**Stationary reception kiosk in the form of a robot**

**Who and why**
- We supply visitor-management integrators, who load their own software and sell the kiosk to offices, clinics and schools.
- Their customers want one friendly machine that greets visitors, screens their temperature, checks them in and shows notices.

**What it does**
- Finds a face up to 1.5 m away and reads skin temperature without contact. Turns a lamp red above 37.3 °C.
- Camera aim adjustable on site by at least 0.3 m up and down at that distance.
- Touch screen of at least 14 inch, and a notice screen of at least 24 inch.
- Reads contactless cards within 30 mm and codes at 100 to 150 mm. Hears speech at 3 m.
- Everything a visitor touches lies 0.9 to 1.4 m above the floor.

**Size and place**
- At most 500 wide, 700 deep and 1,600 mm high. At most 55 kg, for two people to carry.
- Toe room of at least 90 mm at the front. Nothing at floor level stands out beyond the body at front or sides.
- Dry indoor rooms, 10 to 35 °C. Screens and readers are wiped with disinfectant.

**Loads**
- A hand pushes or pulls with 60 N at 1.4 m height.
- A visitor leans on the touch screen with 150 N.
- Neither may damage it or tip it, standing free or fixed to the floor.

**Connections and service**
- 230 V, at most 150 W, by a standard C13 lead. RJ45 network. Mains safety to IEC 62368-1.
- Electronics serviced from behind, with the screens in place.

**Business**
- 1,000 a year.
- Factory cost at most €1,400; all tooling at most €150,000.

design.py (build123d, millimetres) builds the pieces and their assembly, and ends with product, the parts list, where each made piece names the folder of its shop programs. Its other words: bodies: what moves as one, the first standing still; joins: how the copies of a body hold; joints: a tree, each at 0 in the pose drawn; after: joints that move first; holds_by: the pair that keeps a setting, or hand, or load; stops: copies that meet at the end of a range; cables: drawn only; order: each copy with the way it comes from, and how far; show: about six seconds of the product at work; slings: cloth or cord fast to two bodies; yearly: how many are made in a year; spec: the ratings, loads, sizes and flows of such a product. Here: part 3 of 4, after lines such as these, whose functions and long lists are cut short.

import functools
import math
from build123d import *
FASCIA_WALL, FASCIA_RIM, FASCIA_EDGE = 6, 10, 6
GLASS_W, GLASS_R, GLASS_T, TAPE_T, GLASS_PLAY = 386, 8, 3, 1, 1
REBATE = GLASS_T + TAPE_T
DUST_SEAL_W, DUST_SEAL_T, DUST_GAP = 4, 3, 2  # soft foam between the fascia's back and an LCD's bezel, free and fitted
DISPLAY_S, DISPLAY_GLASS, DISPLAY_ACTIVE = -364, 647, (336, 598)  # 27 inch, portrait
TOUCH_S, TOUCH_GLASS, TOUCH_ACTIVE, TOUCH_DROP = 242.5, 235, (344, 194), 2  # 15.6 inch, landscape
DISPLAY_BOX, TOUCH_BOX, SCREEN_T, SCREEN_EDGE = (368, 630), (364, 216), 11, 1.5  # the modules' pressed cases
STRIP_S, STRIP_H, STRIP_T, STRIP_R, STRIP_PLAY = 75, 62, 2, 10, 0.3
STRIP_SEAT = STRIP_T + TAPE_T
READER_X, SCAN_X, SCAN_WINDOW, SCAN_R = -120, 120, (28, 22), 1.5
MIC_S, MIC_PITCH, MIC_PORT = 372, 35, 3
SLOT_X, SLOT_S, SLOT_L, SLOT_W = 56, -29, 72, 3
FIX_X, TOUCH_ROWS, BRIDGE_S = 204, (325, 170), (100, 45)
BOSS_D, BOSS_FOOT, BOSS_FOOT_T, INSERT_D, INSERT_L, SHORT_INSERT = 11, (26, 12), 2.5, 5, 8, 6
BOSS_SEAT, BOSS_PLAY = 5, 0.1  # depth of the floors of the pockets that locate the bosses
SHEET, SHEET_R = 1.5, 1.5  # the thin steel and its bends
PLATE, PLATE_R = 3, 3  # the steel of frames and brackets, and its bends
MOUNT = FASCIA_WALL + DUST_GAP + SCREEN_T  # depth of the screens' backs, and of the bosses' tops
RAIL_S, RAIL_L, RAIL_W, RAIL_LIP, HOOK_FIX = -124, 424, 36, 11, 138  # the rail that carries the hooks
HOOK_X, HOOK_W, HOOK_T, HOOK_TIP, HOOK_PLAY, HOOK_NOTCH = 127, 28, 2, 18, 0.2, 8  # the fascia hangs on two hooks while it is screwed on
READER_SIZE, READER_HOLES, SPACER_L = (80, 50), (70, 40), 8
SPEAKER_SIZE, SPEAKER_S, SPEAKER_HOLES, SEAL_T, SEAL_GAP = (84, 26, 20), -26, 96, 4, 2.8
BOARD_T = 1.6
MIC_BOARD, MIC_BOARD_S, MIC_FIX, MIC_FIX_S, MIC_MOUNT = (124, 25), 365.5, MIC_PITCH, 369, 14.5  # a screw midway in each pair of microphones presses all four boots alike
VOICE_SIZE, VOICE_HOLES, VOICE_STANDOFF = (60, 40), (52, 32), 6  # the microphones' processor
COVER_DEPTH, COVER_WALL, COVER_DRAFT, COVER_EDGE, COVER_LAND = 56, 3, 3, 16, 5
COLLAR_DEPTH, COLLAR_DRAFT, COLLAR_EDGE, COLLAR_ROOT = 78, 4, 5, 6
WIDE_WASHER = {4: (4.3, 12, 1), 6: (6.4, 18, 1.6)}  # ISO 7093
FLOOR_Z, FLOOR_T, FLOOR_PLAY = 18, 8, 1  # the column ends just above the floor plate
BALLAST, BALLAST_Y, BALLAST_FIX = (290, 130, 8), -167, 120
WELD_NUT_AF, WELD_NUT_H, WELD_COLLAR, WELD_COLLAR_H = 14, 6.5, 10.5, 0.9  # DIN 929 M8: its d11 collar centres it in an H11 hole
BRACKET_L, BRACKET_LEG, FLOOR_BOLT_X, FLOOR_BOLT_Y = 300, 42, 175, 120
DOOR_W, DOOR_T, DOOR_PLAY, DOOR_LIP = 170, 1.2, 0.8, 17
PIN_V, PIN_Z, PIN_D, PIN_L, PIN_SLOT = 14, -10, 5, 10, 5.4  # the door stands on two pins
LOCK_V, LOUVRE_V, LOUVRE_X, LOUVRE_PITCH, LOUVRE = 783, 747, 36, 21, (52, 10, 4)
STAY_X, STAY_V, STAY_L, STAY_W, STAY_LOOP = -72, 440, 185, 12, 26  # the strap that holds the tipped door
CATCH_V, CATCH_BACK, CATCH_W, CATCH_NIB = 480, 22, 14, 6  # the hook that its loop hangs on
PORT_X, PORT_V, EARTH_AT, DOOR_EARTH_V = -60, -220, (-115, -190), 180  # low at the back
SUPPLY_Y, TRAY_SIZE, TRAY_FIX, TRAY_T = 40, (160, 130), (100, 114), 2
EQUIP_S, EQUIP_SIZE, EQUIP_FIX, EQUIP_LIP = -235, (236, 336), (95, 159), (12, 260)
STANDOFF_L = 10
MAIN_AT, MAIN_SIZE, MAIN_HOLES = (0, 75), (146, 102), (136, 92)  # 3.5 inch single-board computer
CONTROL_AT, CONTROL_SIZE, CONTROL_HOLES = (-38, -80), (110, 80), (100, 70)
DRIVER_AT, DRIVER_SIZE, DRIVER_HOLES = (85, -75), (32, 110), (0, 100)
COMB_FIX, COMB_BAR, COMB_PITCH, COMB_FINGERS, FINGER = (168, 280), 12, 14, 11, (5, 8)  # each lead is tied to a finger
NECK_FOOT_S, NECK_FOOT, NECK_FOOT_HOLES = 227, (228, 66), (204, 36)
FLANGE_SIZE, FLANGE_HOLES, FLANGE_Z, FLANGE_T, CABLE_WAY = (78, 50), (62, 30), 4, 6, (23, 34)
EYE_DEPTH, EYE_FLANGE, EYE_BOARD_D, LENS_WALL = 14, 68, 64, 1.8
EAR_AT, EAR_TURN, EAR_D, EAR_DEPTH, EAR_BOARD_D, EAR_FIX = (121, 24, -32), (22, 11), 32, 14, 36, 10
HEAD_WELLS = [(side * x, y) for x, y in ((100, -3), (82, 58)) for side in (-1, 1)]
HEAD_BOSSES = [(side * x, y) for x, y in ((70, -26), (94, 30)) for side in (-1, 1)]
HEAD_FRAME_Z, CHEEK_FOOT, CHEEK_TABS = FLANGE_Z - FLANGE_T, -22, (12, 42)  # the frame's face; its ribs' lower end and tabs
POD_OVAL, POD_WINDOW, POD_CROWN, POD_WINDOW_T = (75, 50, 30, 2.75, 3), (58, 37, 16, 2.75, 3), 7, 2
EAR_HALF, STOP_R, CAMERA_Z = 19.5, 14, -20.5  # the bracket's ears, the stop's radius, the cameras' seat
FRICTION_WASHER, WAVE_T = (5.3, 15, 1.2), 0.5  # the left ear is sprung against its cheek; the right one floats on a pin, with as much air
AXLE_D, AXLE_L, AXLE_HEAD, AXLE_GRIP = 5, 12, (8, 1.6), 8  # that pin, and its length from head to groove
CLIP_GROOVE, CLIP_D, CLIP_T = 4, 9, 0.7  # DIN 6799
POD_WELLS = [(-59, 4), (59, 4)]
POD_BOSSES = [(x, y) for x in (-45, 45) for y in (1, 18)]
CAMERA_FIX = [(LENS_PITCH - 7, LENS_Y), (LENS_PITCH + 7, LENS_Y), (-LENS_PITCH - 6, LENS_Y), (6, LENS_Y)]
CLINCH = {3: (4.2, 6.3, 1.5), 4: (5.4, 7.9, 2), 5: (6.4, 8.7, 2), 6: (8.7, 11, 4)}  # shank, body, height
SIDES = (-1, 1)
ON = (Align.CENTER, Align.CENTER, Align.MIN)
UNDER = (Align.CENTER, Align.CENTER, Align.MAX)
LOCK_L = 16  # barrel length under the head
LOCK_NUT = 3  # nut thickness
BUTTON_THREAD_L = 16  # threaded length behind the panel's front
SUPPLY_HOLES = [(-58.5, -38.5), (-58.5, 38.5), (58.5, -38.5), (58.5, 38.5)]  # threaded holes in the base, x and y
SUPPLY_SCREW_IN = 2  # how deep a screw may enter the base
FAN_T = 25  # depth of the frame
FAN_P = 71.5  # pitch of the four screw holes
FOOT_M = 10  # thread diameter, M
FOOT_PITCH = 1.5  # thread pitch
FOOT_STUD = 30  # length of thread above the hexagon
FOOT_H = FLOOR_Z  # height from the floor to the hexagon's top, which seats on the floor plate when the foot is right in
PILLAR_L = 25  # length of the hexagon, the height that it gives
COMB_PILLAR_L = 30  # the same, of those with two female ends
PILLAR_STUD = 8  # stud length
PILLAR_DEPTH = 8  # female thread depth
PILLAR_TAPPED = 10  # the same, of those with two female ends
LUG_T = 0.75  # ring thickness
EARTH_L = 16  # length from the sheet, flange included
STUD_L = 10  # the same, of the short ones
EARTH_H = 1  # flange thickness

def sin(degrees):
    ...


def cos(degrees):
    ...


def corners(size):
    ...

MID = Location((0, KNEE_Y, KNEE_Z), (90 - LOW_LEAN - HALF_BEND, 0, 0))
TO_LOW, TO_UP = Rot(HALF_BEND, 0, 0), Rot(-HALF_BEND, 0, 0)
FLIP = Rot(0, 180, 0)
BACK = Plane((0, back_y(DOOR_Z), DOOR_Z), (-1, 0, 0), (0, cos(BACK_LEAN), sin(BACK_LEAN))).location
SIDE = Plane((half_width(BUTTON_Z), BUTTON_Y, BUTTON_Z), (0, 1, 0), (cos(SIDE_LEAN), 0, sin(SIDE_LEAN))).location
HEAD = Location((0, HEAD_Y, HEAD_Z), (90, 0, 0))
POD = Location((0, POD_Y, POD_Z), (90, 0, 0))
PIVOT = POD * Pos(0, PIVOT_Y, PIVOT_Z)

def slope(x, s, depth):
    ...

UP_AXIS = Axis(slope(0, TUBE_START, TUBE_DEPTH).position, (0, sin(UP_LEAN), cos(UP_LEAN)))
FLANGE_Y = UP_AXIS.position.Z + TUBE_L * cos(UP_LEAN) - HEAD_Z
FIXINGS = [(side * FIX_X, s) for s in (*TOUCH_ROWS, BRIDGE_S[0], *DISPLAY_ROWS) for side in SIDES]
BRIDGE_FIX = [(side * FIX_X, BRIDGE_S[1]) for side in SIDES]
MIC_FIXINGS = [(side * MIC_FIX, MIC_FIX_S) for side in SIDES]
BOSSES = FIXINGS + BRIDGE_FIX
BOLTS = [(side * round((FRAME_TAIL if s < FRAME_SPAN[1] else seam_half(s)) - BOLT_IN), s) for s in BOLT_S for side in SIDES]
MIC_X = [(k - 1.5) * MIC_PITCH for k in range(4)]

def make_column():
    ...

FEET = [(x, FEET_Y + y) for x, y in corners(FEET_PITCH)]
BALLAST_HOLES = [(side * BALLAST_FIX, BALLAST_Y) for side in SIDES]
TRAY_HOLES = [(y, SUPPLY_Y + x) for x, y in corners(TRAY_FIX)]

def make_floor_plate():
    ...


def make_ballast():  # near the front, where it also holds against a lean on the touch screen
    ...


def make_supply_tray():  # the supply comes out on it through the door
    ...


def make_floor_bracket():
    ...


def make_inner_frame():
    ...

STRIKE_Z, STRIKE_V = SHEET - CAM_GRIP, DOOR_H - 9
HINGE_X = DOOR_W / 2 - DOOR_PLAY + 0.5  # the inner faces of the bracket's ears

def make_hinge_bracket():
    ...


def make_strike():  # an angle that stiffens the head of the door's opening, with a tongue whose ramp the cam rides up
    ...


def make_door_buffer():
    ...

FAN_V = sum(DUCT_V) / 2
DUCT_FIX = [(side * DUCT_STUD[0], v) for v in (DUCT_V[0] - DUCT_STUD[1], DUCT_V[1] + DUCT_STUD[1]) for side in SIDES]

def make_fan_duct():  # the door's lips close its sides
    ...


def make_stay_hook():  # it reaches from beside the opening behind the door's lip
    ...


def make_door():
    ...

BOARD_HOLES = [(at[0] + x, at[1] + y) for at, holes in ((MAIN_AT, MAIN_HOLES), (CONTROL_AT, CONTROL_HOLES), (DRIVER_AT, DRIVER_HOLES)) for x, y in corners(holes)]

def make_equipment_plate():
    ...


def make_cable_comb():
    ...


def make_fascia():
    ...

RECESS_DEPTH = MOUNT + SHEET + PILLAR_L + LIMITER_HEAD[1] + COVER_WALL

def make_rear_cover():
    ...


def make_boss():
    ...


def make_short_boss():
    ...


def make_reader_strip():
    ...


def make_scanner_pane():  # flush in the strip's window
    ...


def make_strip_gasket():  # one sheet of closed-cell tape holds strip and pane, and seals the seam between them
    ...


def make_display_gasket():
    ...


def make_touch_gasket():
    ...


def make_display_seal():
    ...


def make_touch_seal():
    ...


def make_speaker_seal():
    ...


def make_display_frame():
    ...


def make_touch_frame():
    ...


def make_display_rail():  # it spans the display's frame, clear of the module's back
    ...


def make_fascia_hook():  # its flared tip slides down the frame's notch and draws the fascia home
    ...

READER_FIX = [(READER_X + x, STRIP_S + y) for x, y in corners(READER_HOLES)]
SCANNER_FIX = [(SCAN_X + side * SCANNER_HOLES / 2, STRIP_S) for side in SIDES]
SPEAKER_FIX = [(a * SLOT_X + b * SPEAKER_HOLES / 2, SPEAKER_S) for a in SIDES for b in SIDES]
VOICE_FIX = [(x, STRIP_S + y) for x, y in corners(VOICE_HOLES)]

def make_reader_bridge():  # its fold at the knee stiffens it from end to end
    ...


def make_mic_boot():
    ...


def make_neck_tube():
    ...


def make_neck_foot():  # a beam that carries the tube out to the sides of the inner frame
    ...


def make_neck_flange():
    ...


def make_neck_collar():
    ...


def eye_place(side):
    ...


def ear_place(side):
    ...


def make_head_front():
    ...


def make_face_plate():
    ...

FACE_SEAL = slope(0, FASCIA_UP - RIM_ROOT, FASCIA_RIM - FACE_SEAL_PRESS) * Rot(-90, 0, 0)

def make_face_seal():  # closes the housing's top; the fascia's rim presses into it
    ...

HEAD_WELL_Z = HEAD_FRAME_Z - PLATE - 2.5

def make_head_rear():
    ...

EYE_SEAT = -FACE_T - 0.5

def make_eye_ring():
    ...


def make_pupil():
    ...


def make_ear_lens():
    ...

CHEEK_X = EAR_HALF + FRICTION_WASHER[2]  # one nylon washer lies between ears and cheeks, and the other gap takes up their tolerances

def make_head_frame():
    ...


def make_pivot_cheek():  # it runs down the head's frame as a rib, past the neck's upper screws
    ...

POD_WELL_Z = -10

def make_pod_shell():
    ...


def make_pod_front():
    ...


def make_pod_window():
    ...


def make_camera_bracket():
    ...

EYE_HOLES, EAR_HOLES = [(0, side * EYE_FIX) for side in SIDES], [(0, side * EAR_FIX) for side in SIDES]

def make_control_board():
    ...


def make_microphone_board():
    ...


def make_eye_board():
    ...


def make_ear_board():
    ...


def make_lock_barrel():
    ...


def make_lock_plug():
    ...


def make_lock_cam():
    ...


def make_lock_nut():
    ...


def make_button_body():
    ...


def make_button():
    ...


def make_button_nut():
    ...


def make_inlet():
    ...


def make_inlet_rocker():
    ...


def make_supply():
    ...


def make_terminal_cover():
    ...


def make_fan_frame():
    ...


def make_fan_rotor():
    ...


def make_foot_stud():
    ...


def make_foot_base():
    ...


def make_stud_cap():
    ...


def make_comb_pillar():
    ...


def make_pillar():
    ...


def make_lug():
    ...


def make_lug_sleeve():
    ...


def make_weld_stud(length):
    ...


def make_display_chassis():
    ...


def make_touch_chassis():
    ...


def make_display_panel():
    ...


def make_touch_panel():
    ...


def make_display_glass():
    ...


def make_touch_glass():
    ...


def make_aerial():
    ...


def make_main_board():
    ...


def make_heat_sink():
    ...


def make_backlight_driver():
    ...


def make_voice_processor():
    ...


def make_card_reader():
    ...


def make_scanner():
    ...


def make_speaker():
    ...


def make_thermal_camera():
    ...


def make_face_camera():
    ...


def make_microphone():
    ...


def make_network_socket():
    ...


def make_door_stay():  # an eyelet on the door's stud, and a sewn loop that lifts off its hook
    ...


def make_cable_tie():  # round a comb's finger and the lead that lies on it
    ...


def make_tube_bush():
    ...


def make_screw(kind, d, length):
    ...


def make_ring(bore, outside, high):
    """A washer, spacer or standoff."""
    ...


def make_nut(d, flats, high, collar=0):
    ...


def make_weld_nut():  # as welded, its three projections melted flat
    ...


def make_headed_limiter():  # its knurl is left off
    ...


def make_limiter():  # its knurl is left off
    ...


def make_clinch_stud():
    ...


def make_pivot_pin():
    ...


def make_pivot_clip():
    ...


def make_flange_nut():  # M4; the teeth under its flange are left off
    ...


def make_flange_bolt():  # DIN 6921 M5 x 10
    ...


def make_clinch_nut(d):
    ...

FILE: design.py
def make_insert(length):
    with BuildPart() as insert:
        Cylinder(INSERT_D / 2, length, align=UNDER)
        Cylinder(2, length, align=UNDER, mode=Mode.SUBTRACT)
    return insert.part


def make_pin():
    with BuildPart() as pin:
        Cylinder(PIN_D / 2, PIN_L, align=ON)
        chamfer(pin.edges().filter_by(GeomType.CIRCLE), 0.5)
    return pin.part


# ---------------------------------------------------------------- where things sit

FLOOR_TOP = FLOOR_Z + FLOOR_T
FLOOR_BOLTS = corners((2 * FLOOR_BOLT_X, 2 * FLOOR_BOLT_Y))
SUPPLY = Location((0, SUPPLY_Y, FLOOR_TOP + TRAY_T), (0, 0, 90))
INLET, NETWORK = BACK * Pos(PORT_X, PORT_V), BACK * Pos(-PORT_X, PORT_V)
EARTHS = [BACK * Pos(*EARTH_AT, -SHEET) * FLIP, BACK * Pos(0, DOOR_EARTH_V, -DOOR_T) * FLIP]
WASHER_T, SPRING_T, NUT_H = 0.8, 0.9, 3.2  # plain washer, lock washer and nut, M4
FIRST_LUG = EARTH_H + WASHER_T  # a washer gives the lug a flat seat on the stud's flange
SECOND_LUG = FIRST_LUG + LUG_T + SPRING_T + NUT_H  # the incoming earth lies lowest, under a nut of its own
LUGS = [EARTHS[k] * Pos(0, 0, z) * Rot(0, 0, turn) for k, z, turn in ((0, FIRST_LUG, 180), (0, SECOND_LUG, -90), (0, SECOND_LUG + LUG_T, 90), (1, FIRST_LUG, -90))]
EARTH_WASHERS = [LUGS[k] * Pos(0, 0, LUG_T) for k in (0, 2, 3)]
STAY_STUD, *DUCT_STUDS = (BACK * Pos(x, v, -DOOR_T) * FLIP for x, v in ((STAY_X, STAY_V), *DUCT_FIX))
HINGE_PINS = [BACK * Pos(side * (HINGE_X + 2 * SHEET), PIN_V, PIN_Z) * Rot(0, -90 * side, 0) for side in SIDES]
LOCK = BACK * Pos(0, LOCK_V) * Rot(0, 0, 90)
FAN = BACK * Pos(0, FAN_V, -DOOR_LIP) * FLIP
EQUIP = slope(0, EQUIP_S, COLLAR_DEPTH) * FLIP
MAIN, CONTROL, DRIVER = (EQUIP * Pos(*at, STANDOFF_L - SHEET) for at in (MAIN_AT, CONTROL_AT, DRIVER_AT))
COMBS = [EQUIP * Rot(0, 0, turn) * Pos(0, COMB_FIX[1] / 2, COMB_PILLAR_L) for turn in (0, 180)]
COMB_HOLES, TIE_Y = corners((COMB_FIX[0], 0)), COMB_BAR / 2 + FINGER[1] / 2
TIES = [comb * Pos(k * COMB_PITCH, TIE_Y) for comb, fingers in zip(COMBS, (range(-5, 6), (-5, -3, -1, 4, 5))) for k in fingers]
EQUIP_HOLES = [(x * EQUIP_FIX[0], EQUIP_S + y * EQUIP_FIX[1]) for x in SIDES for y in SIDES]
FOOT_HOLES = [(x, NECK_FOOT_S + y) for x, y in corners(NECK_FOOT_HOLES)]
DISPLAY, TOUCH = slope(0, DISPLAY_S, MOUNT), slope(0, TOUCH_S, MOUNT)
RAIL_FIX = [(side * FIX_X, RAIL_S) for side in SIDES]
HOOKS = [slope(side * HOOK_FIX, RAIL_S, MOUNT + 2 * SHEET) * FLIP * Rot(0, 0, 180 * (side < 0)) for side in SIDES]
VOICE = slope(0, STRIP_S, MOUNT + VOICE_STANDOFF) * FLIP
READER, SCANNER = slope(READER_X, STRIP_S, MOUNT - SPACER_L), slope(SCAN_X, STRIP_S, MOUNT + SHEET)
SPEAKERS = [slope(side * SLOT_X, SPEAKER_S, MOUNT + SHEET) for side in SIDES]
MIC_PLACE = slope(0, MIC_BOARD_S, MIC_MOUNT + BOARD_T)
AERIALS = [slope(side * 180, 240, COVER_DEPTH - COVER_WALL) for side in SIDES]
TUBE = Plane(UP_AXIS.position, (1, 0, 0), UP_AXIS.direction).location
EYES, EARS = [HEAD * eye_place(side) for side in SIDES], [HEAD * ear_place(side) for side in SIDES]
EYE_BOARDS, EAR_BOARDS = [eye * Pos(0, 0, -EYE_DEPTH - BOARD_T) for eye in EYES], [ear * Pos(0, 0, -EAR_DEPTH - BOARD_T) for ear in EARS]
CAMERAS = POD * Pos(0, 0, CAMERA_Z)


def behind(places, depth):
    """Places on the fascia's slopes, facing backward."""
    return [slope(x, s, depth) * FLIP for x, s in places]


def before(places, depth):
    return [slope(x, s, depth) for x, s in places]


def on(frame, places, z, flip=False):
    return [frame * Pos(x, y, z) * Rot(0, 180 * flip, 0) for x, y in places]


def pivots(x, down=0, inward=False):
    """Places on both sides of the pod's pivot, facing outward."""
    return [PIVOT * Pos(side * x, -down, 0) * Rot(0, side * (-90 if inward else 90), 0) for side in SIDES]


def copies(piece, places):
    return [place * piece for place in places]


if __name__ == "__main__":
    assembly = Compound(children=[
        Location() * make_column(),  # Column-1

        Pos(0, 0, FLOOR_Z) * make_floor_plate(),  # Floor plate-1
        Pos(0, BALLAST_Y, FLOOR_TOP) * make_ballast(),  # Ballast-1
        *copies(make_screw("ISO4762", 8, 20), on(Location(), BALLAST_HOLES, FLOOR_TOP + BALLAST[2])),  # Ballast screw
        *copies(make_floor_bracket(), [Pos(0, 0, FLOOR_TOP) * Rot(0, 0, turn) for turn in (180, 0)]),  # Floor bracket
        *copies(make_weld_nut(), on(Location(), FLOOR_BOLTS, FLOOR_TOP + PLATE)),  # Weld nut
        *copies(make_screw("ISO4762", 8, 20), on(Location(), FLOOR_BOLTS, FLOOR_Z, True)),  # Floor screw
        *copies(make_foot_stud(), on(Location(), FEET, FOOT_H)),  # Foot stud
        *copies(make_foot_base(), on(Location(), FEET, FOOT_H)),  # Foot base
        *copies(make_stud_cap(), on(Location(), FEET[1::2], FLOOR_TOP)),  # Stud cap
        SUPPLY * Pos(0, 0, -TRAY_T) * make_supply_tray(),  # Supply tray-1
        *copies(make_screw("ISO7045", 4, 8), on(SUPPLY, corners(TRAY_FIX), 0)),  # Tray screw
        SUPPLY * make_supply(),  # Power supply-1
        SUPPLY * make_terminal_cover(),  # Terminal cover-1
        *copies(make_ring(3.2, 7, 0.5), on(SUPPLY, SUPPLY_HOLES, -TRAY_T, True)),  # Supply washer
        *copies(make_screw("ISO7045", 3, 4), on(SUPPLY, SUPPLY_HOLES, -TRAY_T - 0.5, True)),  # Supply screw
        INLET * make_inlet(),  # Mains inlet-1
        INLET * make_inlet_rocker(),  # Mains rocker-1
        NETWORK * make_network_socket(),  # Network socket-1
        EARTHS[0] * make_weld_stud(EARTH_L),  # Earth stud-1
        EARTHS[1] * make_weld_stud(STUD_L),  # Door earth stud-1
        *copies(make_ring(4.3, 9, WASHER_T), [stud * Pos(0, 0, EARTH_H) for stud in EARTHS]),  # Seat washer
        *copies(make_lug(), LUGS),  # Earth lug
        *copies(make_lug_sleeve(), LUGS),  # Lug sleeve
        *copies(make_ring(4.1, 7.6, SPRING_T), EARTH_WASHERS),  # Earth washer
        *copies(make_nut(4, 7, NUT_H), [washer * Pos(0, 0, SPRING_T) for washer in EARTH_WASHERS]),  # Earth nut
        MID * make_inner_frame(),  # Inner frame-1
        *copies(make_clinch_nut(6), behind(BOLTS, COLLAR_DEPTH + PLATE)),  # Cover nut
        *copies(make_clinch_nut(5), behind(FOOT_HOLES, COLLAR_DEPTH + PLATE)),  # Neck nut
        *copies(make_clinch_nut(4), behind(EQUIP_HOLES, COLLAR_DEPTH + PLATE)),  # Plate nut
        BACK * make_hinge_bracket(),  # Hinge bracket-1
        *copies(make_pin(), HINGE_PINS),  # Hinge pin
        BACK * make_strike(),  # Strike-1
        BACK * Pos(0, STRIKE_V + 1, STRIKE_Z) * make_door_buffer(),  # Door buffer-1
        BACK * make_door(),  # Door-1
        LOCK * make_lock_barrel(),  # Lock barrel-1
        LOCK * make_lock_plug(),  # Lock plug-1
        LOCK * make_lock_cam(),  # Lock cam-1
        LOCK * make_lock_nut(),  # Lock nut-1
        BACK * Pos(STAY_X, 0) * make_door_stay(),  # Door stay-1
        BACK * Pos(0, CATCH_V) * make_stay_hook(),  # Stay hook-1
        STAY_STUD * make_weld_stud(STUD_L),  # Stay stud-1
        STAY_STUD * Pos(0, 0, EARTH_H + 1) * make_ring(4.3, 9, WASHER_T),  # Stay washer-1
        STAY_STUD * Pos(0, 0, EARTH_H + 1 + WASHER_T) * make_nut(4, 7, NUT_H, 1.8),  # Stay nut-1
        BACK * make_fan_duct(),  # Fan duct-1
        *copies(make_weld_stud(STUD_L), DUCT_STUDS),  # Duct stud
        *copies(make_ring(*WIDE_WASHER[4]), [stud * Pos(0, 0, SHEET) for stud in DUCT_STUDS]),  # Duct washer
        *copies(make_flange_nut(), [stud * Pos(0, 0, SHEET + WIDE_WASHER[4][2]) for stud in DUCT_STUDS]),  # Duct nut
        *copies(make_clinch_nut(4), on(FAN, corners((FAN_P, FAN_P)), -SHEET, True)),  # Fan nut
        FAN * make_fan_frame(),  # Fan frame-1
        FAN * make_fan_rotor(),  # Fan rotor-1
        *copies(make_ring(4.1, 7.6, SPRING_T), on(FAN, corners((FAN_P, FAN_P)), FAN_T)),  # Fan washer
        *copies(make_screw("ISO7045", 4, 30), on(FAN, corners((FAN_P, FAN_P)), FAN_T + SPRING_T)),  # Fan screw
        SIDE * make_button_body(),  # Button body-1
        SIDE * make_button(),  # Power button-1
        SIDE * make_button_nut(),  # Button nut-1
        EQUIP * make_equipment_plate(),  # Equipment plate-1
        *copies(make_ring(3, CLINCH[3][0], STANDOFF_L), on(EQUIP, BOARD_HOLES, -SHEET)),  # Board standoff
        MAIN * make_main_board(),  # Main board-1
        MAIN * Pos(0, 0, BOARD_T + 2) * make_heat_sink(),  # Heat sink-1
        CONTROL * make_control_board(),  # Control board-1
        DRIVER * make_backlight_driver(),  # Backlight driver-1
        *copies(make_screw("ISO7045", 3, 6), on(EQUIP, BOARD_HOLES, STANDOFF_L - SHEET + BOARD_T)),  # Board screw
        *copies(make_screw("ISO7380", 4, 8), before(EQUIP_HOLES, COLLAR_DEPTH - SHEET)),  # Plate screw
        *copies(make_comb_pillar(), [place for comb in COMBS for place in on(comb, COMB_HOLES, -COMB_PILLAR_L)]),  # Comb pillar
        *copies(make_cable_comb(), COMBS),  # Cable comb
        *copies(make_screw("ISO7380", 4, 8), [place for comb in COMBS for place in on(comb, COMB_HOLES, SHEET) + on(comb, COMB_HOLES, -COMB_PILLAR_L - SHEET, True)]),  # Comb screw
        *copies(make_cable_tie(), TIES),  # Cable tie
        MID * make_rear_cover(),  # Rear cover-1
        *copies(make_limiter(), before(BOLTS, COLLAR_DEPTH)),  # Cover limiter
        *copies(make_ring(*WIDE_WASHER[6]), before(BOLTS, COLLAR_DEPTH - COVER_WALL)),  # Cover washer
        *copies(make_screw("ISO7380", 6, 12), before(BOLTS, COLLAR_DEPTH - COVER_WALL - WIDE_WASHER[6][2])),  # Cover screw
        *copies(make_headed_limiter(), behind(FIXINGS, RECESS_DEPTH - COVER_WALL)),  # Fascia limiter
        *copies(make_aerial(), AERIALS),  # Aerial
        HEAD * make_neck_collar(),  # Neck collar-1
        slope(0, NECK_FOOT_S, COLLAR_DEPTH) * make_neck_foot(),  # Neck foot-1
        TUBE * make_neck_tube(),  # Neck tube-1
        TUBE * make_tube_bush(),  # Tube bush-1
        HEAD * Pos(0, FLANGE_Y, HEAD_FRAME_Z) * make_neck_flange(),  # Neck flange-1
        *copies(make_flange_bolt(), before(FOOT_HOLES, COLLAR_DEPTH - PLATE)),  # Neck screw
        MID * make_fascia(),  # Fascia-1
        *copies(make_boss(), behind(BOSSES, BOSS_SEAT)),  # Boss
        *copies(make_insert(INSERT_L), behind(BOSSES, MOUNT)),  # Insert
        *copies(make_short_boss(), [place * Rot(0, 0, 90) for place in behind(MIC_FIXINGS, BOSS_SEAT)]),  # Short boss
        *copies(make_insert(SHORT_INSERT), behind(MIC_FIXINGS, MIC_MOUNT)),  # Short insert
        slope(0, DISPLAY_S, REBATE) * make_display_gasket(),  # Display gasket-1
        slope(0, TOUCH_S, REBATE) * make_touch_gasket(),  # Touch gasket-1
        slope(0, DISPLAY_S, GLASS_T) * make_display_glass(),  # Display glass-1
        slope(0, TOUCH_S, GLASS_T) * make_touch_glass(),  # Touch glass-1
        slope(0, DISPLAY_S, FASCIA_WALL + DUST_SEAL_T) * make_display_seal(),  # Display seal-1
        slope(0, TOUCH_S, FASCIA_WALL + DUST_SEAL_T) * make_touch_seal(),  # Touch seal-1
        slope(0, STRIP_S, STRIP_SEAT) * make_strip_gasket(),  # Strip gasket-1
        slope(0, STRIP_S, STRIP_T) * make_reader_strip(),  # Reader strip-1
        slope(SCAN_X, STRIP_S, STRIP_T) * make_scanner_pane(),  # Scanner pane-1
        DISPLAY * make_display_chassis(),  # Display chassis-1
        DISPLAY * Pos(0, 0, SCREEN_T - 2) * make_display_panel(),  # Display panel-1
        TOUCH * make_touch_chassis(),  # Touchscreen chassis-1
        TOUCH * Pos(0, -TOUCH_DROP, SCREEN_T - 2) * make_touch_panel(),  # Touchscreen panel-1
        DISPLAY * make_display_frame(),  # Display frame-1
        TOUCH * make_touch_frame(),  # Touch frame-1
        *copies(make_clinch_stud(), behind(RAIL_FIX, MOUNT)),  # Rail stud
        slope(0, RAIL_S, MOUNT + SHEET) * FLIP * make_display_rail(),  # Display rail-1
        *copies(make_flange_nut(), behind(RAIL_FIX, MOUNT + 2 * SHEET)),  # Rail nut
        *copies(make_clinch_stud(), [hook * Pos(0, 0, -SHEET) for hook in HOOKS]),  # Hook stud
        *copies(make_fascia_hook(), HOOKS),  # Fascia hook
        *copies(make_flange_nut(), [hook * Pos(0, 0, HOOK_T) for hook in HOOKS]),  # Hook nut
        *copies(make_pillar(), behind(FIXINGS, MOUNT + SHEET)),  # Pillar
        *copies(make_ring(*WIDE_WASHER[4]), behind(FIXINGS, RECESS_DEPTH)),  # Fascia washer
        *copies(make_screw("ISO7380", 4, 12), behind(FIXINGS, RECESS_DEPTH + WIDE_WASHER[4][2])),  # Fascia screw
        MID * make_reader_bridge(),  # Reader bridge-1
        *copies(make_clinch_nut(3), behind(READER_FIX, MOUNT + SHEET) + before(SCANNER_FIX + SPEAKER_FIX, MOUNT)),  # Bridge nut
        *copies(make_screw("ISO7380", 4, 8), behind(BRIDGE_FIX, MOUNT + SHEET)),  # Boss screw
        READER * make_card_reader(),  # Card reader-1
        *copies(make_ring(3.2, 6, SPACER_L), before(READER_FIX, MOUNT)),  # Reader spacer
        *copies(make_screw("ISO7045", 3, 14), before(READER_FIX, MOUNT - SPACER_L - BOARD_T)),  # Reader screw
        SCANNER * make_scanner(),  # Code scanner-1
        *copies(make_speaker(), SPEAKERS),  # Speaker
        *copies(make_speaker_seal(), before([(side * SLOT_X, SLOT_S) for side in SIDES], FASCIA_WALL + SEAL_T)),  # Speaker seal
        *copies(make_screw("ISO7045", 3, 6), behind(SCANNER_FIX + SPEAKER_FIX, MOUNT + SHEET + 2)),  # Module screw
        *copies(make_ring(3, CLINCH[3][0], VOICE_STANDOFF), behind(VOICE_FIX, MOUNT)),  # Voice standoff
        VOICE * make_voice_processor(),  # Voice processor-1
        *copies(make_screw("ISO7045", 3, 6), on(VOICE, corners(VOICE_HOLES), BOARD_T)),  # Voice screw
        MIC_PLACE * make_microphone_board(),  # Microphone board-1
        *copies(make_microphone(), before([(x, MIC_S) for x in MIC_X], MIC_MOUNT)),  # Microphone
        *copies(make_mic_boot(), before([(x, MIC_S) for x in MIC_X], MIC_MOUNT)),  # Microphone boot
        *copies(make_screw("ISO7380", 4, 6), behind(MIC_FIXINGS, MIC_MOUNT + BOARD_T)),  # Microphone screw
        HEAD * make_head_frame(),  # Head frame-1
        *copies(make_pivot_cheek(), [HEAD * Pos(x, 0, 0) for x in (-CHEEK_X - PLATE, CHEEK_X)]),  # Pivot cheek
        *copies(make_clinch_nut(3), on(HEAD, HEAD_WELLS, HEAD_FRAME_Z)),  # Head nut
        *copies(make_ring(5.3, 10, 1), on(HEAD * Pos(0, FLANGE_Y), corners(FLANGE_HOLES), HEAD_FRAME_Z - PLATE, True)),  # Flange washer
        *copies(make_screw("ISO7380", 5, 10), on(HEAD * Pos(0, FLANGE_Y), corners(FLANGE_HOLES), HEAD_FRAME_Z - PLATE - 1, True)),  # Flange screw
        HEAD * make_head_front(),  # Head front shell-1
        *copies(make_screw("TAPPING", 2.9, 9.5), on(HEAD, HEAD_BOSSES, HEAD_FRAME_Z - PLATE, True)),  # Front shell screw
        HEAD * make_face_plate(),  # Face plate-1
        FACE_SEAL * make_face_seal(),  # Face seal-1
        *copies(make_eye_ring(), EYES),  # Eye ring
        *copies(make_pupil(), [eye * Pos(0, 0, EYE_SEAT) for eye in EYES]),  # Pupil
        *copies(make_screw("TAPPING", 2.2, 6.5), [place for eye in EYES for place in on(eye, EYE_HOLES, -1.2)]),  # Pupil screw
        *copies(make_eye_board(), EYE_BOARDS),  # Eye board
        *copies(make_screw("TAPPING", 2.2, 6.5), [place for eye in EYE_BOARDS for place in on(eye, EYE_HOLES, 0, True)]),  # Eye screw
        HEAD * make_head_rear(),  # Head rear shell-1
        *copies(make_screw("ISO7045", 3, 8), on(HEAD, HEAD_WELLS, HEAD_WELL_Z, True)),  # Rear shell screw
        *copies(make_ear_lens(), EARS),  # Ear lens
        *copies(make_ear_board(), EAR_BOARDS),  # Ear board
        *copies(make_screw("TAPPING", 2.2, 6.5), [place for ear in EAR_BOARDS for place in on(ear, EAR_HOLES, 0, True)]),  # Ear screw
        POD * make_camera_bracket(),  # Camera bracket-1
        *copies(make_clinch_nut(3), pivots(EAR_HALF - PLATE, STOP_R, True)),  # Stop nut
        *copies(make_screw("ISO4762", 3, 5), pivots(EAR_HALF, STOP_R)),  # Stop screw
        pivots(EAR_HALF)[0] * make_ring(*FRICTION_WASHER),  # Friction washer-1
        pivots(CHEEK_X + PLATE)[0] * make_ring(5.3, 10, WAVE_T),  # Wave washer-1
        pivots(CHEEK_X + PLATE + WAVE_T)[0] * make_screw("ISO7380", 5, 16),  # Pivot screw-1
        pivots(EAR_HALF - PLATE, 0, True)[0] * make_nut(5, 8, 4.7, 1.5),  # Pivot nut-1
        pivots(CHEEK_X + PLATE)[1] * make_pivot_pin(),  # Pivot pin-1
        pivots(CHEEK_X + PLATE - AXLE_GRIP - CLIP_T)[1] * make_pivot_clip(),  # Pivot clip-1
        CAMERAS * make_thermal_camera(),  # Thermal camera-1
        CAMERAS * make_face_camera(),  # Face camera-1
        *copies(make_screw("ISO7045", 2, 6), on(CAMERAS, CAMERA_FIX, -PLATE, True)),  # Camera screw
        POD * make_pod_shell(),  # Pod shell-1
        *copies(make_screw("TAPPING", 2.9, 9.5), on(POD, POD_BOSSES, CAMERA_Z)),  # Bracket screw
        POD * make_pod_front(),  # Pod front-1
        POD * Pos(0, 0, POD_CROWN - POD_WINDOW_T) * make_pod_window(),  # Pod window-1
        *copies(make_screw("TAPPING", 2.9, 9.5), on(POD, POD_WELLS, POD_WELL_Z, True)),  # Pod screw
    ])


# ---------------------------------------------------------------- the product

def made(folder, material, finish, **more):
    return {"folder": folder, "material": material, "finish": finish, **more}


def unit(name, material, finish, grams, *threads, **more):
    return {"bought": name, "material": material, "finish": finish, "grams": grams, **({"threads": list(threads)} if threads else {}), **more}


def standard(name, finish="zinc steel"):
    return {"bought": name, "finish": finish}


def thread(d, pitch, z0, z1, at=(0, 0), male=False):
    return {"male": male, "d": d, "pitch": pitch, "from": [*at, z0], "to": [*at, z1]}


def some(name, last, first=1):
    return [f"{name}-{k}" for k in range(first, last + 1)]


def point(frame, x=0, y=0, z=0):
    return [round(v, 2) for v in (frame * Pos(x, y, z)).position]


def way(frame, x=0, y=0, z=1, far=1):
    return [round(far * v, 5) for v in ((frame * Pos(x, y, z)).position - frame.position).normalized()]


def put(names, toward, travel, **more):
    return {"put": [names] if isinstance(names, str) else names, "from": toward, "travel": travel, **more}


WHITE, BARE_WHITE, BLACK, ZINC, OPAL = "#f1f2f0 paint", "#f1f2f0 plastic", "#0b0b0d plastic", "zinc steel", "#ffffff plastic"
STEEL, GALVANISED, THICK = "steel DC01", "galvanised steel DX51D", "mild steel S235"
FOOT_NAME = "self-locking levelling foot M10 x 30 with a nylon patch (DIN 267-28), flat steel base 50 with rubber pad, hexagon 17, 150 kg"
SUPPLY_NAME = "enclosed power supply 12 V 150 W, 12.5 A, 159 x 97 x 30"
INLET_NAME = "IEC appliance inlet with switch and fuse, C14, 10 A, snap-in, 1.5 mm"
LUG_NAME = "crimp ring terminal M4, red, 0.5-1.5 mm2"
LOCK_NAME = "cam lock 19 x 16 on a 1.2 mm door, cam 35, quarter turn, keyed alike"
FAN_NAME = "axial fan 80 x 80 x 25, ribbed frame, 12 V, 64 m3/h"
BUTTON_NAME = "push button switch 22 mm on a 1.5 mm panel, momentary, flush, spring return, 5 A, lit 12 V"
MAIN_NAME = "3.5 inch ARM single-board computer with Wi-Fi, 4G modem, audio amplifier and heat sink, 12 V 12 W"
DISPLAY_NAME = "27 inch LCD module 1080 x 1920, LVDS, 12 V 28 W"
TOUCH_NAME = "15.6 inch LCD module 1920 x 1080 with touch controller, eDP, 12 V 10 W"

pieces = {
    "Column": made("column", STEEL, WHITE),
    "Floor plate": made("floor_plate", THICK, ZINC, threads=[thread(FOOT_M, FOOT_PITCH, 0, FLOOR_T, at) for at in FEET] + [thread(4, 0.7, 0, FLOOR_T, at) for at in TRAY_HOLES] + [thread(8, 1.25, 0, FLOOR_T, at) for at in BALLAST_HOLES]),
    "Ballast": made("ballast", THICK, ZINC),
    "Supply tray": made("supply_tray", GALVANISED, ZINC),
    "Floor bracket": made("floor_bracket", THICK, WHITE),
    "Inner frame": made("inner_frame", THICK, WHITE),
    "Hinge bracket": made("hinge_bracket", STEEL, WHITE),
    "Strike": made("strike", STEEL, WHITE),
    "Door buffer": made("door_buffer", "foam", "dark grey foam"),
    "Stay hook": made("stay_hook", THICK, WHITE),
    "Fan duct": made("fan_duct", GALVANISED, ZINC),
    "Door": made("door", STEEL, WHITE),
    "Equipment plate": made("equipment_plate", GALVANISED, ZINC),
    "Cable comb": made("cable_comb", GALVANISED, ZINC),
    "Rear cover": made("rear_cover", "ABS V0", WHITE),
    "Fascia": made("fascia", "ABS V0", WHITE),
    "Boss": made("boss", "ABS", BARE_WHITE),
    "Short boss": made("short_boss", "ABS", BARE_WHITE),
    "Reader strip": made("reader_strip", "acrylic", BLACK),
    "Scanner pane": made("scanner_pane", "acrylic", "clear"),
    "Strip gasket": made("strip_gasket", "foam", "#08080a foam"),
    "Display gasket": made("display_gasket", "foam", "#08080a foam"),
    "Touch gasket": made("touch_gasket", "foam", "#08080a foam"),
    "Display seal": made("display_seal", "foam", "#08080a foam"),
    "Touch seal": made("touch_seal", "foam", "#08080a foam"),
    "Face seal": made("face_seal", "foam", "#08080a foam"),
    "Speaker seal": made("speaker_seal", "foam", "dark grey foam"),
    "Display rail": made("display_rail", GALVANISED, ZINC),
    "Fascia hook": made("fascia_hook", GALVANISED, ZINC),
    "Display frame": made("display_frame", GALVANISED, ZINC),
    "Touch frame": made("touch_frame", GALVANISED, ZINC),
    "Reader bridge": made("reader_bridge", GALVANISED, ZINC),
    "Microphone boot": made("microphone_boot", "silicone", "dark grey rubber"),
    "Neck tube": made("neck_tube", THICK, ZINC),
    "Neck foot": made("neck_foot", THICK, ZINC),
    "Neck flange": made("neck_flange", THICK, ZINC, threads=[thread(5, 0.8, 0, FLANGE_T, at) for at in corners(FLANGE_HOLES)]),
    "Neck collar": made("neck_collar", "ABS", WHITE),
    "Head frame": made("head_frame", "structural steel S355", ZINC),
    "Pivot cheek": made("pivot_cheek", THICK, ZINC),
    "Head front shell": made("head_front_shell", "ABS", WHITE),
    "Head rear shell": made("head_rear_shell", "ABS", WHITE),
    "Face plate": made("face_plate", "PC", BLACK),
    "Eye ring": made("eye_ring", "PC", OPAL),
    "Pupil": made("pupil", "PC", "#1a1216 plastic"),
    "Ear lens": made("ear_lens", "PC", "#dfe8f0 plastic"),
    "Pod shell": made("pod_shell", "ABS", WHITE),
    "Pod front": made("pod_front", "ABS", BLACK),
    "Pod window": made("pod_window", "acrylic", "#070b0e plastic"),
    "Camera bracket": made("camera_bracket", THICK, ZINC),
    "Control board": made("control_board", "FR4", "green"),
    "Microphone board": made("microphone_board", "FR4", "green"),
    "Eye board": made("eye_board", "FR4", "white"),
    "Ear board": made("ear_board", "FR4", "white"),

    "Display chassis": unit(DISPLAY_NAME, "zinc steel", ZINC, 2700),
    "Display panel": unit(DISPLAY_NAME, "glass", "#cfe4f8 plastic", 700),
    "Touchscreen chassis": unit(TOUCH_NAME, "zinc steel", ZINC, 950),
    "Touchscreen panel": unit(TOUCH_NAME, "glass", "#5a5fc0 plastic", 220),
    "Display glass": unit("toughened cover glass 386 x 647 x 3", "glass", "clear", 1875),
    "Touch glass": unit("toughened cover glass 386 x 235 x 3 with capacitive foil and its flat tail", "glass", "clear", 680),
    "Main board": unit(MAIN_NAME, "FR4", "#1c5c38 plastic", 130),
    "Heat sink": unit(MAIN_NAME, "aluminium", "black anodised aluminium", 38),
    "Backlight driver": unit("LED backlight driver module 12 V 30 W", "FR4", "#1c5c38 plastic", 30),
    "Aerial": unit("self-adhesive 4G and Wi-Fi aerial 70 x 18 with U.FL lead", "FR4", BLACK, 4),
    "Card reader": unit("13.56 MHz card reader module 80 x 50, USB, 5 V 0.5 W", "FR4", "#1d4f9a plastic", 20),
    "Voice processor": unit("voice processor module 60 x 40 for four microphones, with beam forming and echo cancelling, USB, 5 V 1 W", "FR4", "#1d4f9a plastic", 14),
    "Code scanner": unit("1D and 2D code scanner module, USB, 5 V 1 W", "ABS", "#2a2b2e plastic", 30),
    "Speaker": unit("boxed loudspeaker 84 x 26 x 20, 4 ohm, 5 W", "ABS", BLACK, 55),
    "Microphone": unit("electret microphone 9.7 x 6.7 for board mounting, -40 dB", "aluminium", "aluminium", 0.8),
    "Thermal camera": unit("thermal camera core 21 x 21, 256 x 192, USB, 5 V 0.6 W", "aluminium", "#15171a paint", 22, *[thread(2, 0.4, 0, 5, at) for at in CAMERA_FIX[:2]]),
    "Face camera": unit("binocular face camera module, 4 megapixels, USB, 5 V 1.5 W", "aluminium", "#15171a paint", 28, *[thread(2, 0.4, 0, 5, at) for at in CAMERA_FIX[2:]]),
    "Power supply": unit(SUPPLY_NAME, "aluminium", "aluminium", 480, *[thread(3, 0.5, 0, SUPPLY_SCREW_IN, at) for at in SUPPLY_HOLES]),
    "Terminal cover": unit(SUPPLY_NAME, "pc", "clear", 2),
    "Mains inlet": unit(INLET_NAME, "pa6", "black plastic", 27),
    "Mains rocker": unit(INLET_NAME, "pc", "red plastic", 1.5),
    "Network socket": unit("RJ45 panel coupler, snap-in, 1.5 mm", "pa6", "black plastic", 9),
    "Fan frame": unit(FAN_NAME, "pbt, glass-filled", "black plastic", 43.5),
    "Fan rotor": unit(FAN_NAME, "pbt, glass-filled, on a steel ring magnet", "dark grey plastic", 30),
    "Button body": unit(BUTTON_NAME, "stainless steel 304", "stainless steel", 28.8, thread(22, 1, 0, -BUTTON_THREAD_L, male=True)),
    "Power button": unit(BUTTON_NAME, "stainless steel 304", "stainless steel", 4.8),
    "Button nut": unit(BUTTON_NAME, "nickel brass", "nickel", 5, thread(22, 1, -SHEET, -SHEET - 3)),
    "Lock barrel": unit(LOCK_NAME, "zinc die-cast", "chrome", 17.6, thread(19, 1, 0, -LOCK_L, male=True)),
    "Lock plug": unit(LOCK_NAME, "zinc die-cast", "chrome", 12),
    "Lock cam": unit(LOCK_NAME, "zinc steel", ZINC, 10.5),
    "Lock nut": unit(LOCK_NAME, "zinc steel", ZINC, 3.2, thread(19, 1, -DOOR_T, -DOOR_T - LOCK_NUT)),
    "Foot stud": unit(FOOT_NAME, "zinc steel", "blackened steel", 75, thread(FOOT_M, FOOT_PITCH, 0, FOOT_STUD, male=True)),
    "Foot base": unit(FOOT_NAME, "rubber", "black rubber", 2.4),
    "Stud cap": unit("push-on vinyl thread cap, bore 10, 25 deep", "pvc", "black plastic", 1.6),
    **{name: unit(f"weld stud M4 x {length}, ISO 13918 PT, steel 4.8, copper plated", THICK, "copper plated steel", grams, thread(4, 0.7, 2, length, male=True))
       for name, length, grams in (("Earth stud", EARTH_L, 1.35), ("Door earth stud", STUD_L, 0.88), ("Stay stud", STUD_L, 0.88), ("Duct stud", STUD_L, 0.88))},
    **dict.fromkeys(("Earth washer", "Fan washer"), unit("spring lock washer M4, DIN 127 B, 4.1 x 7.6 x 0.9", "zinc steel", ZINC, 0.19)),
    "Door stay": unit(f"polyester webbing strap {STAY_W} x 1, {STAY_L} long, with an M4 eyelet and a sewn loop", "webbing", "black fabric", 3, flexible=True),
    "Earth lug": unit(LUG_NAME, "copper, tinned", "tin", 0.56),
    "Lug sleeve": unit(LUG_NAME, "pvc", "red plastic", 0.08),
    **dict.fromkeys(("Duct nut", "Rail nut", "Hook nut"), unit("serrated flange nut M4, class 8, zinc plated", "steel, class 8", ZINC, 1.46, thread(4, 0.7, 0, 4.6))),
    "Cover limiter": unit("knurled compression limiter M6, 7 x 12 x 3, brass", "brass", "brass", 1.9),
    "Fascia limiter": unit("knurled compression limiter M4, 4.8 x 7 x 3, with a head 12 x 1.5, brass", "brass", "brass", 1.7),
    "Cover washer": unit("large or penny washer ISO7093 M6, 18 x 1.6, zinc steel", "mild steel", ZINC, 2.79),
    "Fascia washer": unit("large or penny washer ISO7093 M4, 12 x 1, black zinc steel", "mild steel", "blackened steel", 0.77),
    "Duct washer": unit("large or penny washer ISO7093 M4, 12 x 1, zinc steel", "mild steel", ZINC, 0.77),
    "Friction washer": unit("plastic washer M5, 5.3 x 15 x 1.2, wide, nylon", "pa66", "white nylon", 0.21),
    "Pivot pin": unit("clevis pin 5 x 12 with a groove for an E-clip DIN 6799 4, zinc-plated", "free-cutting steel", ZINC, 2.4),
    "Neck screw": unit("hex flange bolt M5 x 10, class 8.8, zinc plated, DIN 6921", "steel, class 8.8", ZINC, 4.2, thread(5, 0.8, -1.6, -10, male=True)),
    "Tube bush": unit("ribbed push-in cable bush for tube 28 x 2.5, bore 19", "pa6", "black plastic", 2.5),
    "Cable tie": unit("cable tie 2.5 x 100, nylon, 80 N", "pa66", "black plastic", 0.3, flexible=True),
    "Weld nut": unit("hexagon weld nut M8, DIN 929", THICK, "steel", 5.5, thread(8, 1.25, -WELD_COLLAR_H, WELD_NUT_H - WELD_COLLAR_H)),
    "Pillar": unit("male-female hexagon standoff M4 x 25 + 8, 7 across flats, brass", "brass", "brass", 9, thread(4, 0.7, -1.05, -PILLAR_STUD, male=True), thread(4, 0.7, PILLAR_L, PILLAR_L - PILLAR_DEPTH)),
    "Comb pillar": unit("hexagon standoff M4 x 30, female-female, 7 across flats, brass", "brass", "brass", 9.2, thread(4, 0.7, 0, PILLAR_TAPPED), thread(4, 0.7, COMB_PILLAR_L, COMB_PILLAR_L - PILLAR_TAPPED)),
    "Reader spacer": unit("nylon spacer sleeve M3, 6 x 8", "pa6", "white plastic", 0.19),
    "Insert": standard("INSERT M4x8", "brass"),
    "Short insert": standard("INSERT M4x6", "brass"),
    "Board standoff": standard("STANDOFF M3x10"),
    "Pivot clip": standard("DIN6799 4", "blackened steel"),
    "Fascia screw": standard("ISO7380 M4x12", "blackened steel"),
    "Rear shell screw": standard("ISO7045 M3x8", "blackened steel"),
    "Pupil screw": standard("TAPPING 2.2x6.5", "blackened steel"),

    **{name: standard(size) for name, size in {
        "Floor screw": "ISO4762 M8x20", "Ballast screw": "ISO4762 M8x20", "Supply washer": "ISO7089 M3", "Supply screw": "ISO7045 M3x4", "Tray screw": "ISO7045 M4x8",
        "Earth nut": "ISO4032 M4", "Hinge pin": "ISO2338 5x10", "Stay washer": "ISO7089 M4", "Stay nut": "ISO10511 M4",
        "Seat washer": "ISO7089 M4", "Rail stud": "STUD M4x10", "Hook stud": "STUD M4x10", "Voice standoff": "STANDOFF M3x6", "Voice screw": "ISO7045 M3x6",
        "Cover nut": "CLINCH M6", "Neck nut": "CLINCH M5", "Plate nut": "CLINCH M4", "Fan nut": "CLINCH M4",
        "Bridge nut": "CLINCH M3", "Head nut": "CLINCH M3", "Stop nut": "CLINCH M3",
        "Fan screw": "ISO7045 M4x30", "Board screw": "ISO7045 M3x6", "Plate screw": "ISO7380 M4x8", "Comb screw": "ISO7380 M4x8",
        "Cover screw": "ISO7380 M6x12", "Flange washer": "ISO7089 M5",
        "Boss screw": "ISO7380 M4x8", "Microphone screw": "ISO7380 M4x6", "Reader screw": "ISO7045 M3x14", "Module screw": "ISO7045 M3x6",
        "Flange screw": "ISO7380 M5x10", "Front shell screw": "TAPPING 2.9x9.5", "Eye screw": "TAPPING 2.2x6.5", "Ear screw": "TAPPING 2.2x6.5",
        "Stop screw": "ISO4762 M3x5", "Wave washer": "DIN137 M5", "Pivot screw": "ISO7380 M5x16", "Pivot nut": "ISO7040 M5",
        "Camera screw": "ISO7045 M2x6", "Bracket screw": "TAPPING 2.9x9.5", "Pod screw": "TAPPING 2.9x9.5"}.items()},
}


def each(names, to, how):
    """Joins of several copies to one, or to one each."""
    return [[name, to if isinstance(to, str) else to[k], how] for k, name in enumerate(names)]


ALL_BOSSES, ALL_INSERTS = (some(name, len(BOSSES)) + some(f"Short {name.lower()}", 2) for name in ("Boss", "Insert"))

joins = [
    # The column's one seam, above and below the door, and the frame's tabs are dressed flush; the rest is stitched inside; studs by capacitor discharge
    *each(some("Floor bracket", 2) + ["Earth stud-1", "Inner frame-1", "Hinge bracket-1", "Strike-1", "Stay hook-1"], "Column-1", "weld"),
    *each(some("Weld nut", 4), ["Floor bracket-1"] * 2 + ["Floor bracket-2"] * 2, "weld"), *each(some("Hinge pin", 2), "Hinge bracket-1", "weld"),
    *each(["Door earth stud-1", "Stay stud-1"] + some("Duct stud", 4), "Door-1", "weld"),
    *each(["Neck foot-1", "Neck flange-1"], "Neck tube-1", "weld"), *each(some("Pivot cheek", 2), "Head frame-1", "weld"),
    *each(some("Cover nut", 8) + some("Neck nut", 4) + some("Plate nut", 4), "Inner frame-1", "press"),
    *each(some("Fan nut", 4), "Fan duct-1", "press"), *each(some("Board standoff", 10), "Equipment plate-1", "press"),
    *each(some("Bridge nut", 10) + some("Voice standoff", 4), "Reader bridge-1", "press"), *each(some("Head nut", 4), "Head frame-1", "press"),
    *each(some("Stop nut", 2), "Camera bracket-1", "press"), ["Tube bush-1", "Neck tube-1", "press"],
    *each(some("Stud cap", 2), ["Foot stud-2", "Foot stud-4"], "press"),
    *each(some("Rail stud", 2), "Display frame-1", "press"), *each(some("Hook stud", 2), "Display rail-1", "press"),
    *each(some("Cover limiter", len(BOLTS)) + some("Fascia limiter", len(FIXINGS)), "Rear cover-1", "press"),
    *each(ALL_BOSSES, ALL_INSERTS, "overmould"), *each(some("Cable tie", len(TIES)), ["Cable comb-1"] * COMB_FINGERS + ["Cable comb-2"] * (len(TIES) - COMB_FINGERS), "tie"),
    *each(["Mains inlet-1", "Network socket-1"], "Column-1", "snap"), ["Pivot clip-1", "Pivot pin-1", "snap"],
    # Bosses and collar take solvent cement, eyes, ears and the face's seal acrylic adhesive; cut foam, face, window and aerials are self-adhesive
    ["Door buffer-1", "Strike-1", "glue"],
    *each(ALL_BOSSES + ["Display gasket-1", "Touch gasket-1", "Strip gasket-1", "Display seal-1", "Touch seal-1"] + some("Speaker seal", 2), "Fascia-1", "glue"),
    ["Display glass-1", "Display gasket-1", "glue"], ["Touch glass-1", "Touch gasket-1", "glue"], *each(["Reader strip-1", "Scanner pane-1"], "Strip gasket-1", "glue"),
    *each(some("Aerial", 2) + ["Neck collar-1"], "Rear cover-1", "glue"),
    ["Face plate-1", "Head front shell-1", "glue"], *each(some("Eye ring", 2) + ["Face seal-1"], "Face plate-1", "glue"),
    *each(some("Ear lens", 2), "Head rear shell-1", "glue"), ["Pod window-1", "Pod front-1", "glue"],
    ["Heat sink-1", "Main board-1", "glue"],  # as sold, on thermal adhesive
    *each(some("Microphone", 4), "Microphone board-1", "solder"),
]

UPWARD, DOWNWARD, FORWARD, BACKWARD, LEFT, RIGHT = [0, 0, 1], [0, 0, -1], [0, -1, 0], [0, 1, 0], [-1, 0, 0], [1, 0, 0]
LOW_OUT, UP_OUT, MID_OUT, DOOR_OUT, SIDE_OUT = way(MID * TO_LOW), way(MID * TO_UP), way(MID), way(BACK), way(SIDE)
LOW_IN, UP_IN, DOOR_IN, SIDE_IN = ([-v for v in out] for out in (LOW_OUT, UP_OUT, DOOR_OUT, SIDE_OUT))
DOOR_HINGE = {"at": point(BACK, 0, PIN_V, PIN_Z), "axis": [-1, 0, 0]}


def both_sides(name, travel, inward=False):
    return [put(f"{name}-{k + 1}", [-side if inward else side, 0, 0], travel) for k, side in enumerate(SIDES)]


def lamp_steps(places, k, lens, *rest):
    """The board of an eye or an ear, and its two screws, from behind."""
    back = way(places[k], z=-1)
    return [put(f"{lens} board-{k + 1}", back, 10), put(some(f"{lens} screw", 2 * k + 2, 2 * k + 1), back, 10), *rest]


def earthing(nut, *lugs):
    """Lugs on an earth stud, then their lock washer and nut."""
    return [put(names, DOOR_IN, 25) for names in (*[[f"Earth lug-{k}", f"Lug sleeve-{k}"] for k in lugs], f"Earth washer-{nut}", f"Earth nut-{nut}")]


def comb_steps(k, slide):
    """A comb on its pillars goes in through the frame's next window, slides behind the plate, and is screwed from the front."""
    moves = [[round(far * v, 2) for v in toward] for far, toward in ((10, LOW_IN), (slide, way(EQUIP, 0, 1, 0)), (90, LOW_OUT))]
    return [{"group": f"comb {k}", "steps": [{"put": [f"Cable comb-{k}"]}, put(some("Comb pillar", 2 * k, 2 * k - 1), LOW_OUT, 10), put(some("Comb screw", 4 * k - 2, 4 * k - 3), LOW_IN, 15)]},
            {"put": [f"@comb {k}"], "path": moves}, put(some("Comb screw", 4 * k, 4 * k - 1), LOW_OUT, 15)]


order = [
    {"group": "frame", "steps": [
        {"put": ["Inner frame-1"]}, put(some("Cover nut", 4) + some("Plate nut", 4), LOW_IN, 10), put(some("Cover nut", 8, 5) + some("Neck nut", 4), UP_IN, 10)]},
    {"group": "hinge", "steps": [{"put": ["Hinge bracket-1"]}, *both_sides("Hinge pin", 12)]},
    *[{"group": f"bracket {k}", "steps": [{"put": [f"Floor bracket-{k}"]}, put(some("Weld nut", 2 * k, 2 * k - 1), UPWARD, 15)]} for k in (1, 2)],
    {"put": ["Column-1"]},
    put("@bracket 1", DOWNWARD, 90), put("@bracket 2", DOWNWARD, 90), put("Earth stud-1", DOOR_IN, 30),
    put("@hinge", DOOR_IN, 40), put("Strike-1", DOOR_IN, 40), put("Stay hook-1", DOOR_IN, 40), put("@frame", MID_OUT, 60),

    put(["Mains inlet-1", "Mains rocker-1"], DOOR_OUT, 45), put("Network socket-1", DOOR_OUT, 40),
    put("Seat washer-1", DOOR_IN, 25), *earthing(1, 1), *earthing(2, 2, 3),
    {"group": "supply", "steps": [
        {"put": ["Supply tray-1"]}, put(["Power supply-1", "Terminal cover-1"], UPWARD, 20), put(some("Supply washer", 4), DOWNWARD, 10), put(some("Supply screw", 4), DOWNWARD, 15)]},
    {"group": "floor", "steps": [
        {"put": ["Floor plate-1"]}, put("Ballast-1", UPWARD, 20), put(some("Ballast screw", 2), UPWARD, 30),
        *[put([f"Foot stud-{k}", f"Foot base-{k}"], DOWNWARD, 50) for k in range(1, 5)], put(some("Stud cap", 2), UPWARD, 35),
        put("@supply", UPWARD, 20), put(some("Tray screw", 4), UPWARD, 15)]},
    put("@floor", DOWNWARD, 80), put(some("Floor screw", 4), DOWNWARD, 30),
    put(["Button body-1", "Power button-1"], SIDE_OUT, 45), put("Button nut-1", SIDE_IN, 45),
    put("Door buffer-1", DOOR_OUT, 20), {"put": ["Door stay-1"], "path": [way(BACK, 0, 1, 0, CATCH_NIB + 1), way(BACK, 1, 0, 0, 30)]},
    {"group": "fan", "steps": [
        {"put": ["Fan duct-1"]}, put(some("Fan nut", 4), DOOR_OUT, 10),
        put(["Fan frame-1", "Fan rotor-1"], DOOR_IN, 40), put(some("Fan washer", 4), DOOR_IN, 10), put(some("Fan screw", 4), DOOR_IN, 40)]},
    {"group": "door", "steps": [
        {"put": ["Door-1"]}, put(["Door earth stud-1", "Stay stud-1"] + some("Duct stud", 4), DOOR_IN, 20), put("Seat washer-2", DOOR_IN, 25), *earthing(3, 4),
        put(["Lock barrel-1", "Lock plug-1"], DOOR_OUT, 25), put("Lock nut-1", DOOR_IN, 25),
        put("@fan", DOOR_IN, 25), put(some("Duct washer", 4), DOOR_IN, 15), put(some("Duct nut", 4), DOOR_IN, 15)]},  # the washers keep the nuts on the studs' full thread; threadlocker and 1.8 N m
    {"put": ["@door"], "turn": {**DOOR_HINGE, "angle": 15}, "from": way(BACK, 0, cos(15), sin(15)), "travel": 30},
    put("Lock cam-1", DOOR_IN, 6), put("Stay washer-1", DOOR_IN, 8), put("Stay nut-1", DOOR_IN, 8),

    {"group": "equipment", "steps": [
        {"put": ["Equipment plate-1"]}, put(some("Board standoff", 10), LOW_OUT, 15),
        put(["Main board-1", "Heat sink-1"], LOW_IN, 20), put(["Control board-1", "Backlight driver-1"], LOW_IN, 20), put(some("Board screw", 10), LOW_IN, 15)]},
    put("@equipment", LOW_OUT, 60), put(some("Plate screw", 4), LOW_OUT, 15),
    *comb_steps(1, 48), *comb_steps(2, -65), {"put": some("Cable tie", len(TIES)), "in_place": "tied"},  # last of all, through the door, once the leads lie

    {"group": "cover", "steps": [
        {"put": ["Rear cover-1"]}, put(some("Cover limiter", 4) + some("Fascia limiter", 12, 7), LOW_OUT, 15), put(some("Cover limiter", 8, 5) + some("Fascia limiter", 6), UP_OUT, 15),
        put("Neck collar-1", UPWARD, 90), put(some("Aerial", 2), UP_OUT, 60)]},
    put("@cover", MID_OUT, 60),  # its screws get threadlocker and 4 N m
    put(some("Cover washer", 4), LOW_OUT, 10), put(some("Cover screw", 4), LOW_OUT, 20),
    put(some("Cover washer", 8, 5), UP_OUT, 10), put(some("Cover screw", 8, 5), UP_OUT, 20),

    {"group": "cameras", "steps": [
        {"put": ["Camera bracket-1"]}, *both_sides("Stop nut", 6, True), put(["Thermal camera-1", "Face camera-1"], FORWARD, 20), put(some("Camera screw", 4), BACKWARD, 10)]},
    {"group": "pod", "steps": [
        {"put": ["Pod shell-1"]}, put("@cameras", FORWARD, 40), put(some("Bracket screw", 4), FORWARD, 35),
        put("Pod front-1", FORWARD, 20), put(some("Pod screw", 2), BACKWARD, 45), put("Pod window-1", FORWARD, 10)]},
    *[{"group": f"eye {k + 1}", "steps": [{"put": [f"Eye ring-{k + 1}"]}, *lamp_steps(
        EYES, k, "Eye", put(f"Pupil-{k + 1}", way(EYES[k]), 10), put(some("Pupil screw", 2 * k + 2, 2 * k + 1), way(EYES[k]), 10))]} for k in (0, 1)],
    *[{"group": f"ear {k + 1}", "steps": [{"put": [f"Ear lens-{k + 1}"]}, *lamp_steps(EARS, k, "Ear")]} for k in (0, 1)],
    {"group": "face", "steps": [
        {"put": ["Head front shell-1"]}, put("Face plate-1", FORWARD, 15), put("Face seal-1", FORWARD, 15), *[put(f"@eye {k + 1}", way(EYES[k], z=-1), 30) for k in (0, 1)]]},
    {"group": "head", "steps": [
        {"put": ["Head frame-1"]}, put(some("Pivot cheek", 2), BACKWARD, 10), put(some("Head nut", 4), FORWARD, 10), put("@pod", UPWARD, 50),
        put("Pivot pin-1", RIGHT, 20), put("Friction washer-1", BACKWARD, 25),  # the pod slides to the right on its pin, which doubles the washer's gap
        put("Wave washer-1", LEFT, 10), put("Pivot screw-1", LEFT, 20), put("Pivot nut-1", RIGHT, 10), put("Pivot clip-1", FORWARD, 15),  # the nut sets 0.5 to 1 N m of friction
        *both_sides("Stop screw", 10),  # with threadlocker
        put("@face", FORWARD, 30), put(some("Front shell screw", 4), BACKWARD, 15)]},
    {"group": "neck", "steps": [
        {"put": ["Neck tube-1"]}, put("Neck foot-1", UP_IN, 30), put("Neck flange-1", BACKWARD, 20), put("Tube bush-1", way(TUBE, z=-1), 15),
        put("@head", way(TUBE), 120), put(some("Flange washer", 4), BACKWARD, 10), put(some("Flange screw", 4), BACKWARD, 15)]},
    put("@neck", UP_OUT, 120), put(some("Neck screw", 4), UP_OUT, 15),  # tightened with the head shimmed in its collar
    {"group": "head back", "steps": [{"put": ["Head rear shell-1"]}, *[
        {"put": [f"@ear {k + 1}"], "path": [[round(7.5 * v, 3) for v in way(EARS[k], z=-1)], [0, -70, 0]]} for k in (0, 1)]]},
    put("@head back", BACKWARD, 60), put(some("Rear shell screw", 4), BACKWARD, 80),

    {"group": "readers", "steps": [
        {"put": ["Reader bridge-1"]}, put(some("Bridge nut", 4), UP_IN, 10), put(some("Bridge nut", 6, 5), UP_OUT, 10), put(some("Bridge nut", 10, 7), LOW_OUT, 10),
        put(some("Reader spacer", 4), UP_OUT, 10), put("Card reader-1", UP_OUT, 15), put(some("Reader screw", 4), UP_OUT, 20),
        put("Code scanner-1", UP_IN, 30), put(some("Module screw", 2), UP_IN, 10), put(some("Speaker", 2), LOW_IN, 20), put(some("Module screw", 6, 3), LOW_IN, 10),
        put(some("Voice standoff", 4), UP_OUT, 10), put("Voice processor-1", UP_IN, 15), put(some("Voice screw", 4), UP_IN, 10)]},
    {"group": "rail", "steps": [
        {"put": ["Display rail-1"]}, put(some("Hook stud", 2), LOW_OUT, 15), put(some("Fascia hook", 2), LOW_IN, 20), put(some("Hook nut", 2), LOW_IN, 15)]},
    {"group": "display frame", "steps": [{"put": ["Display frame-1"]}, put(some("Rail stud", 2), LOW_OUT, 15), put("@rail", LOW_IN, 20), put(some("Rail nut", 2), LOW_IN, 15)]},
    {"group": "microphones", "steps": [{"put": ["Microphone board-1"]}, put(some("Microphone", 4), UP_OUT, 10), put(some("Microphone boot", 4), UP_OUT, 15)]},
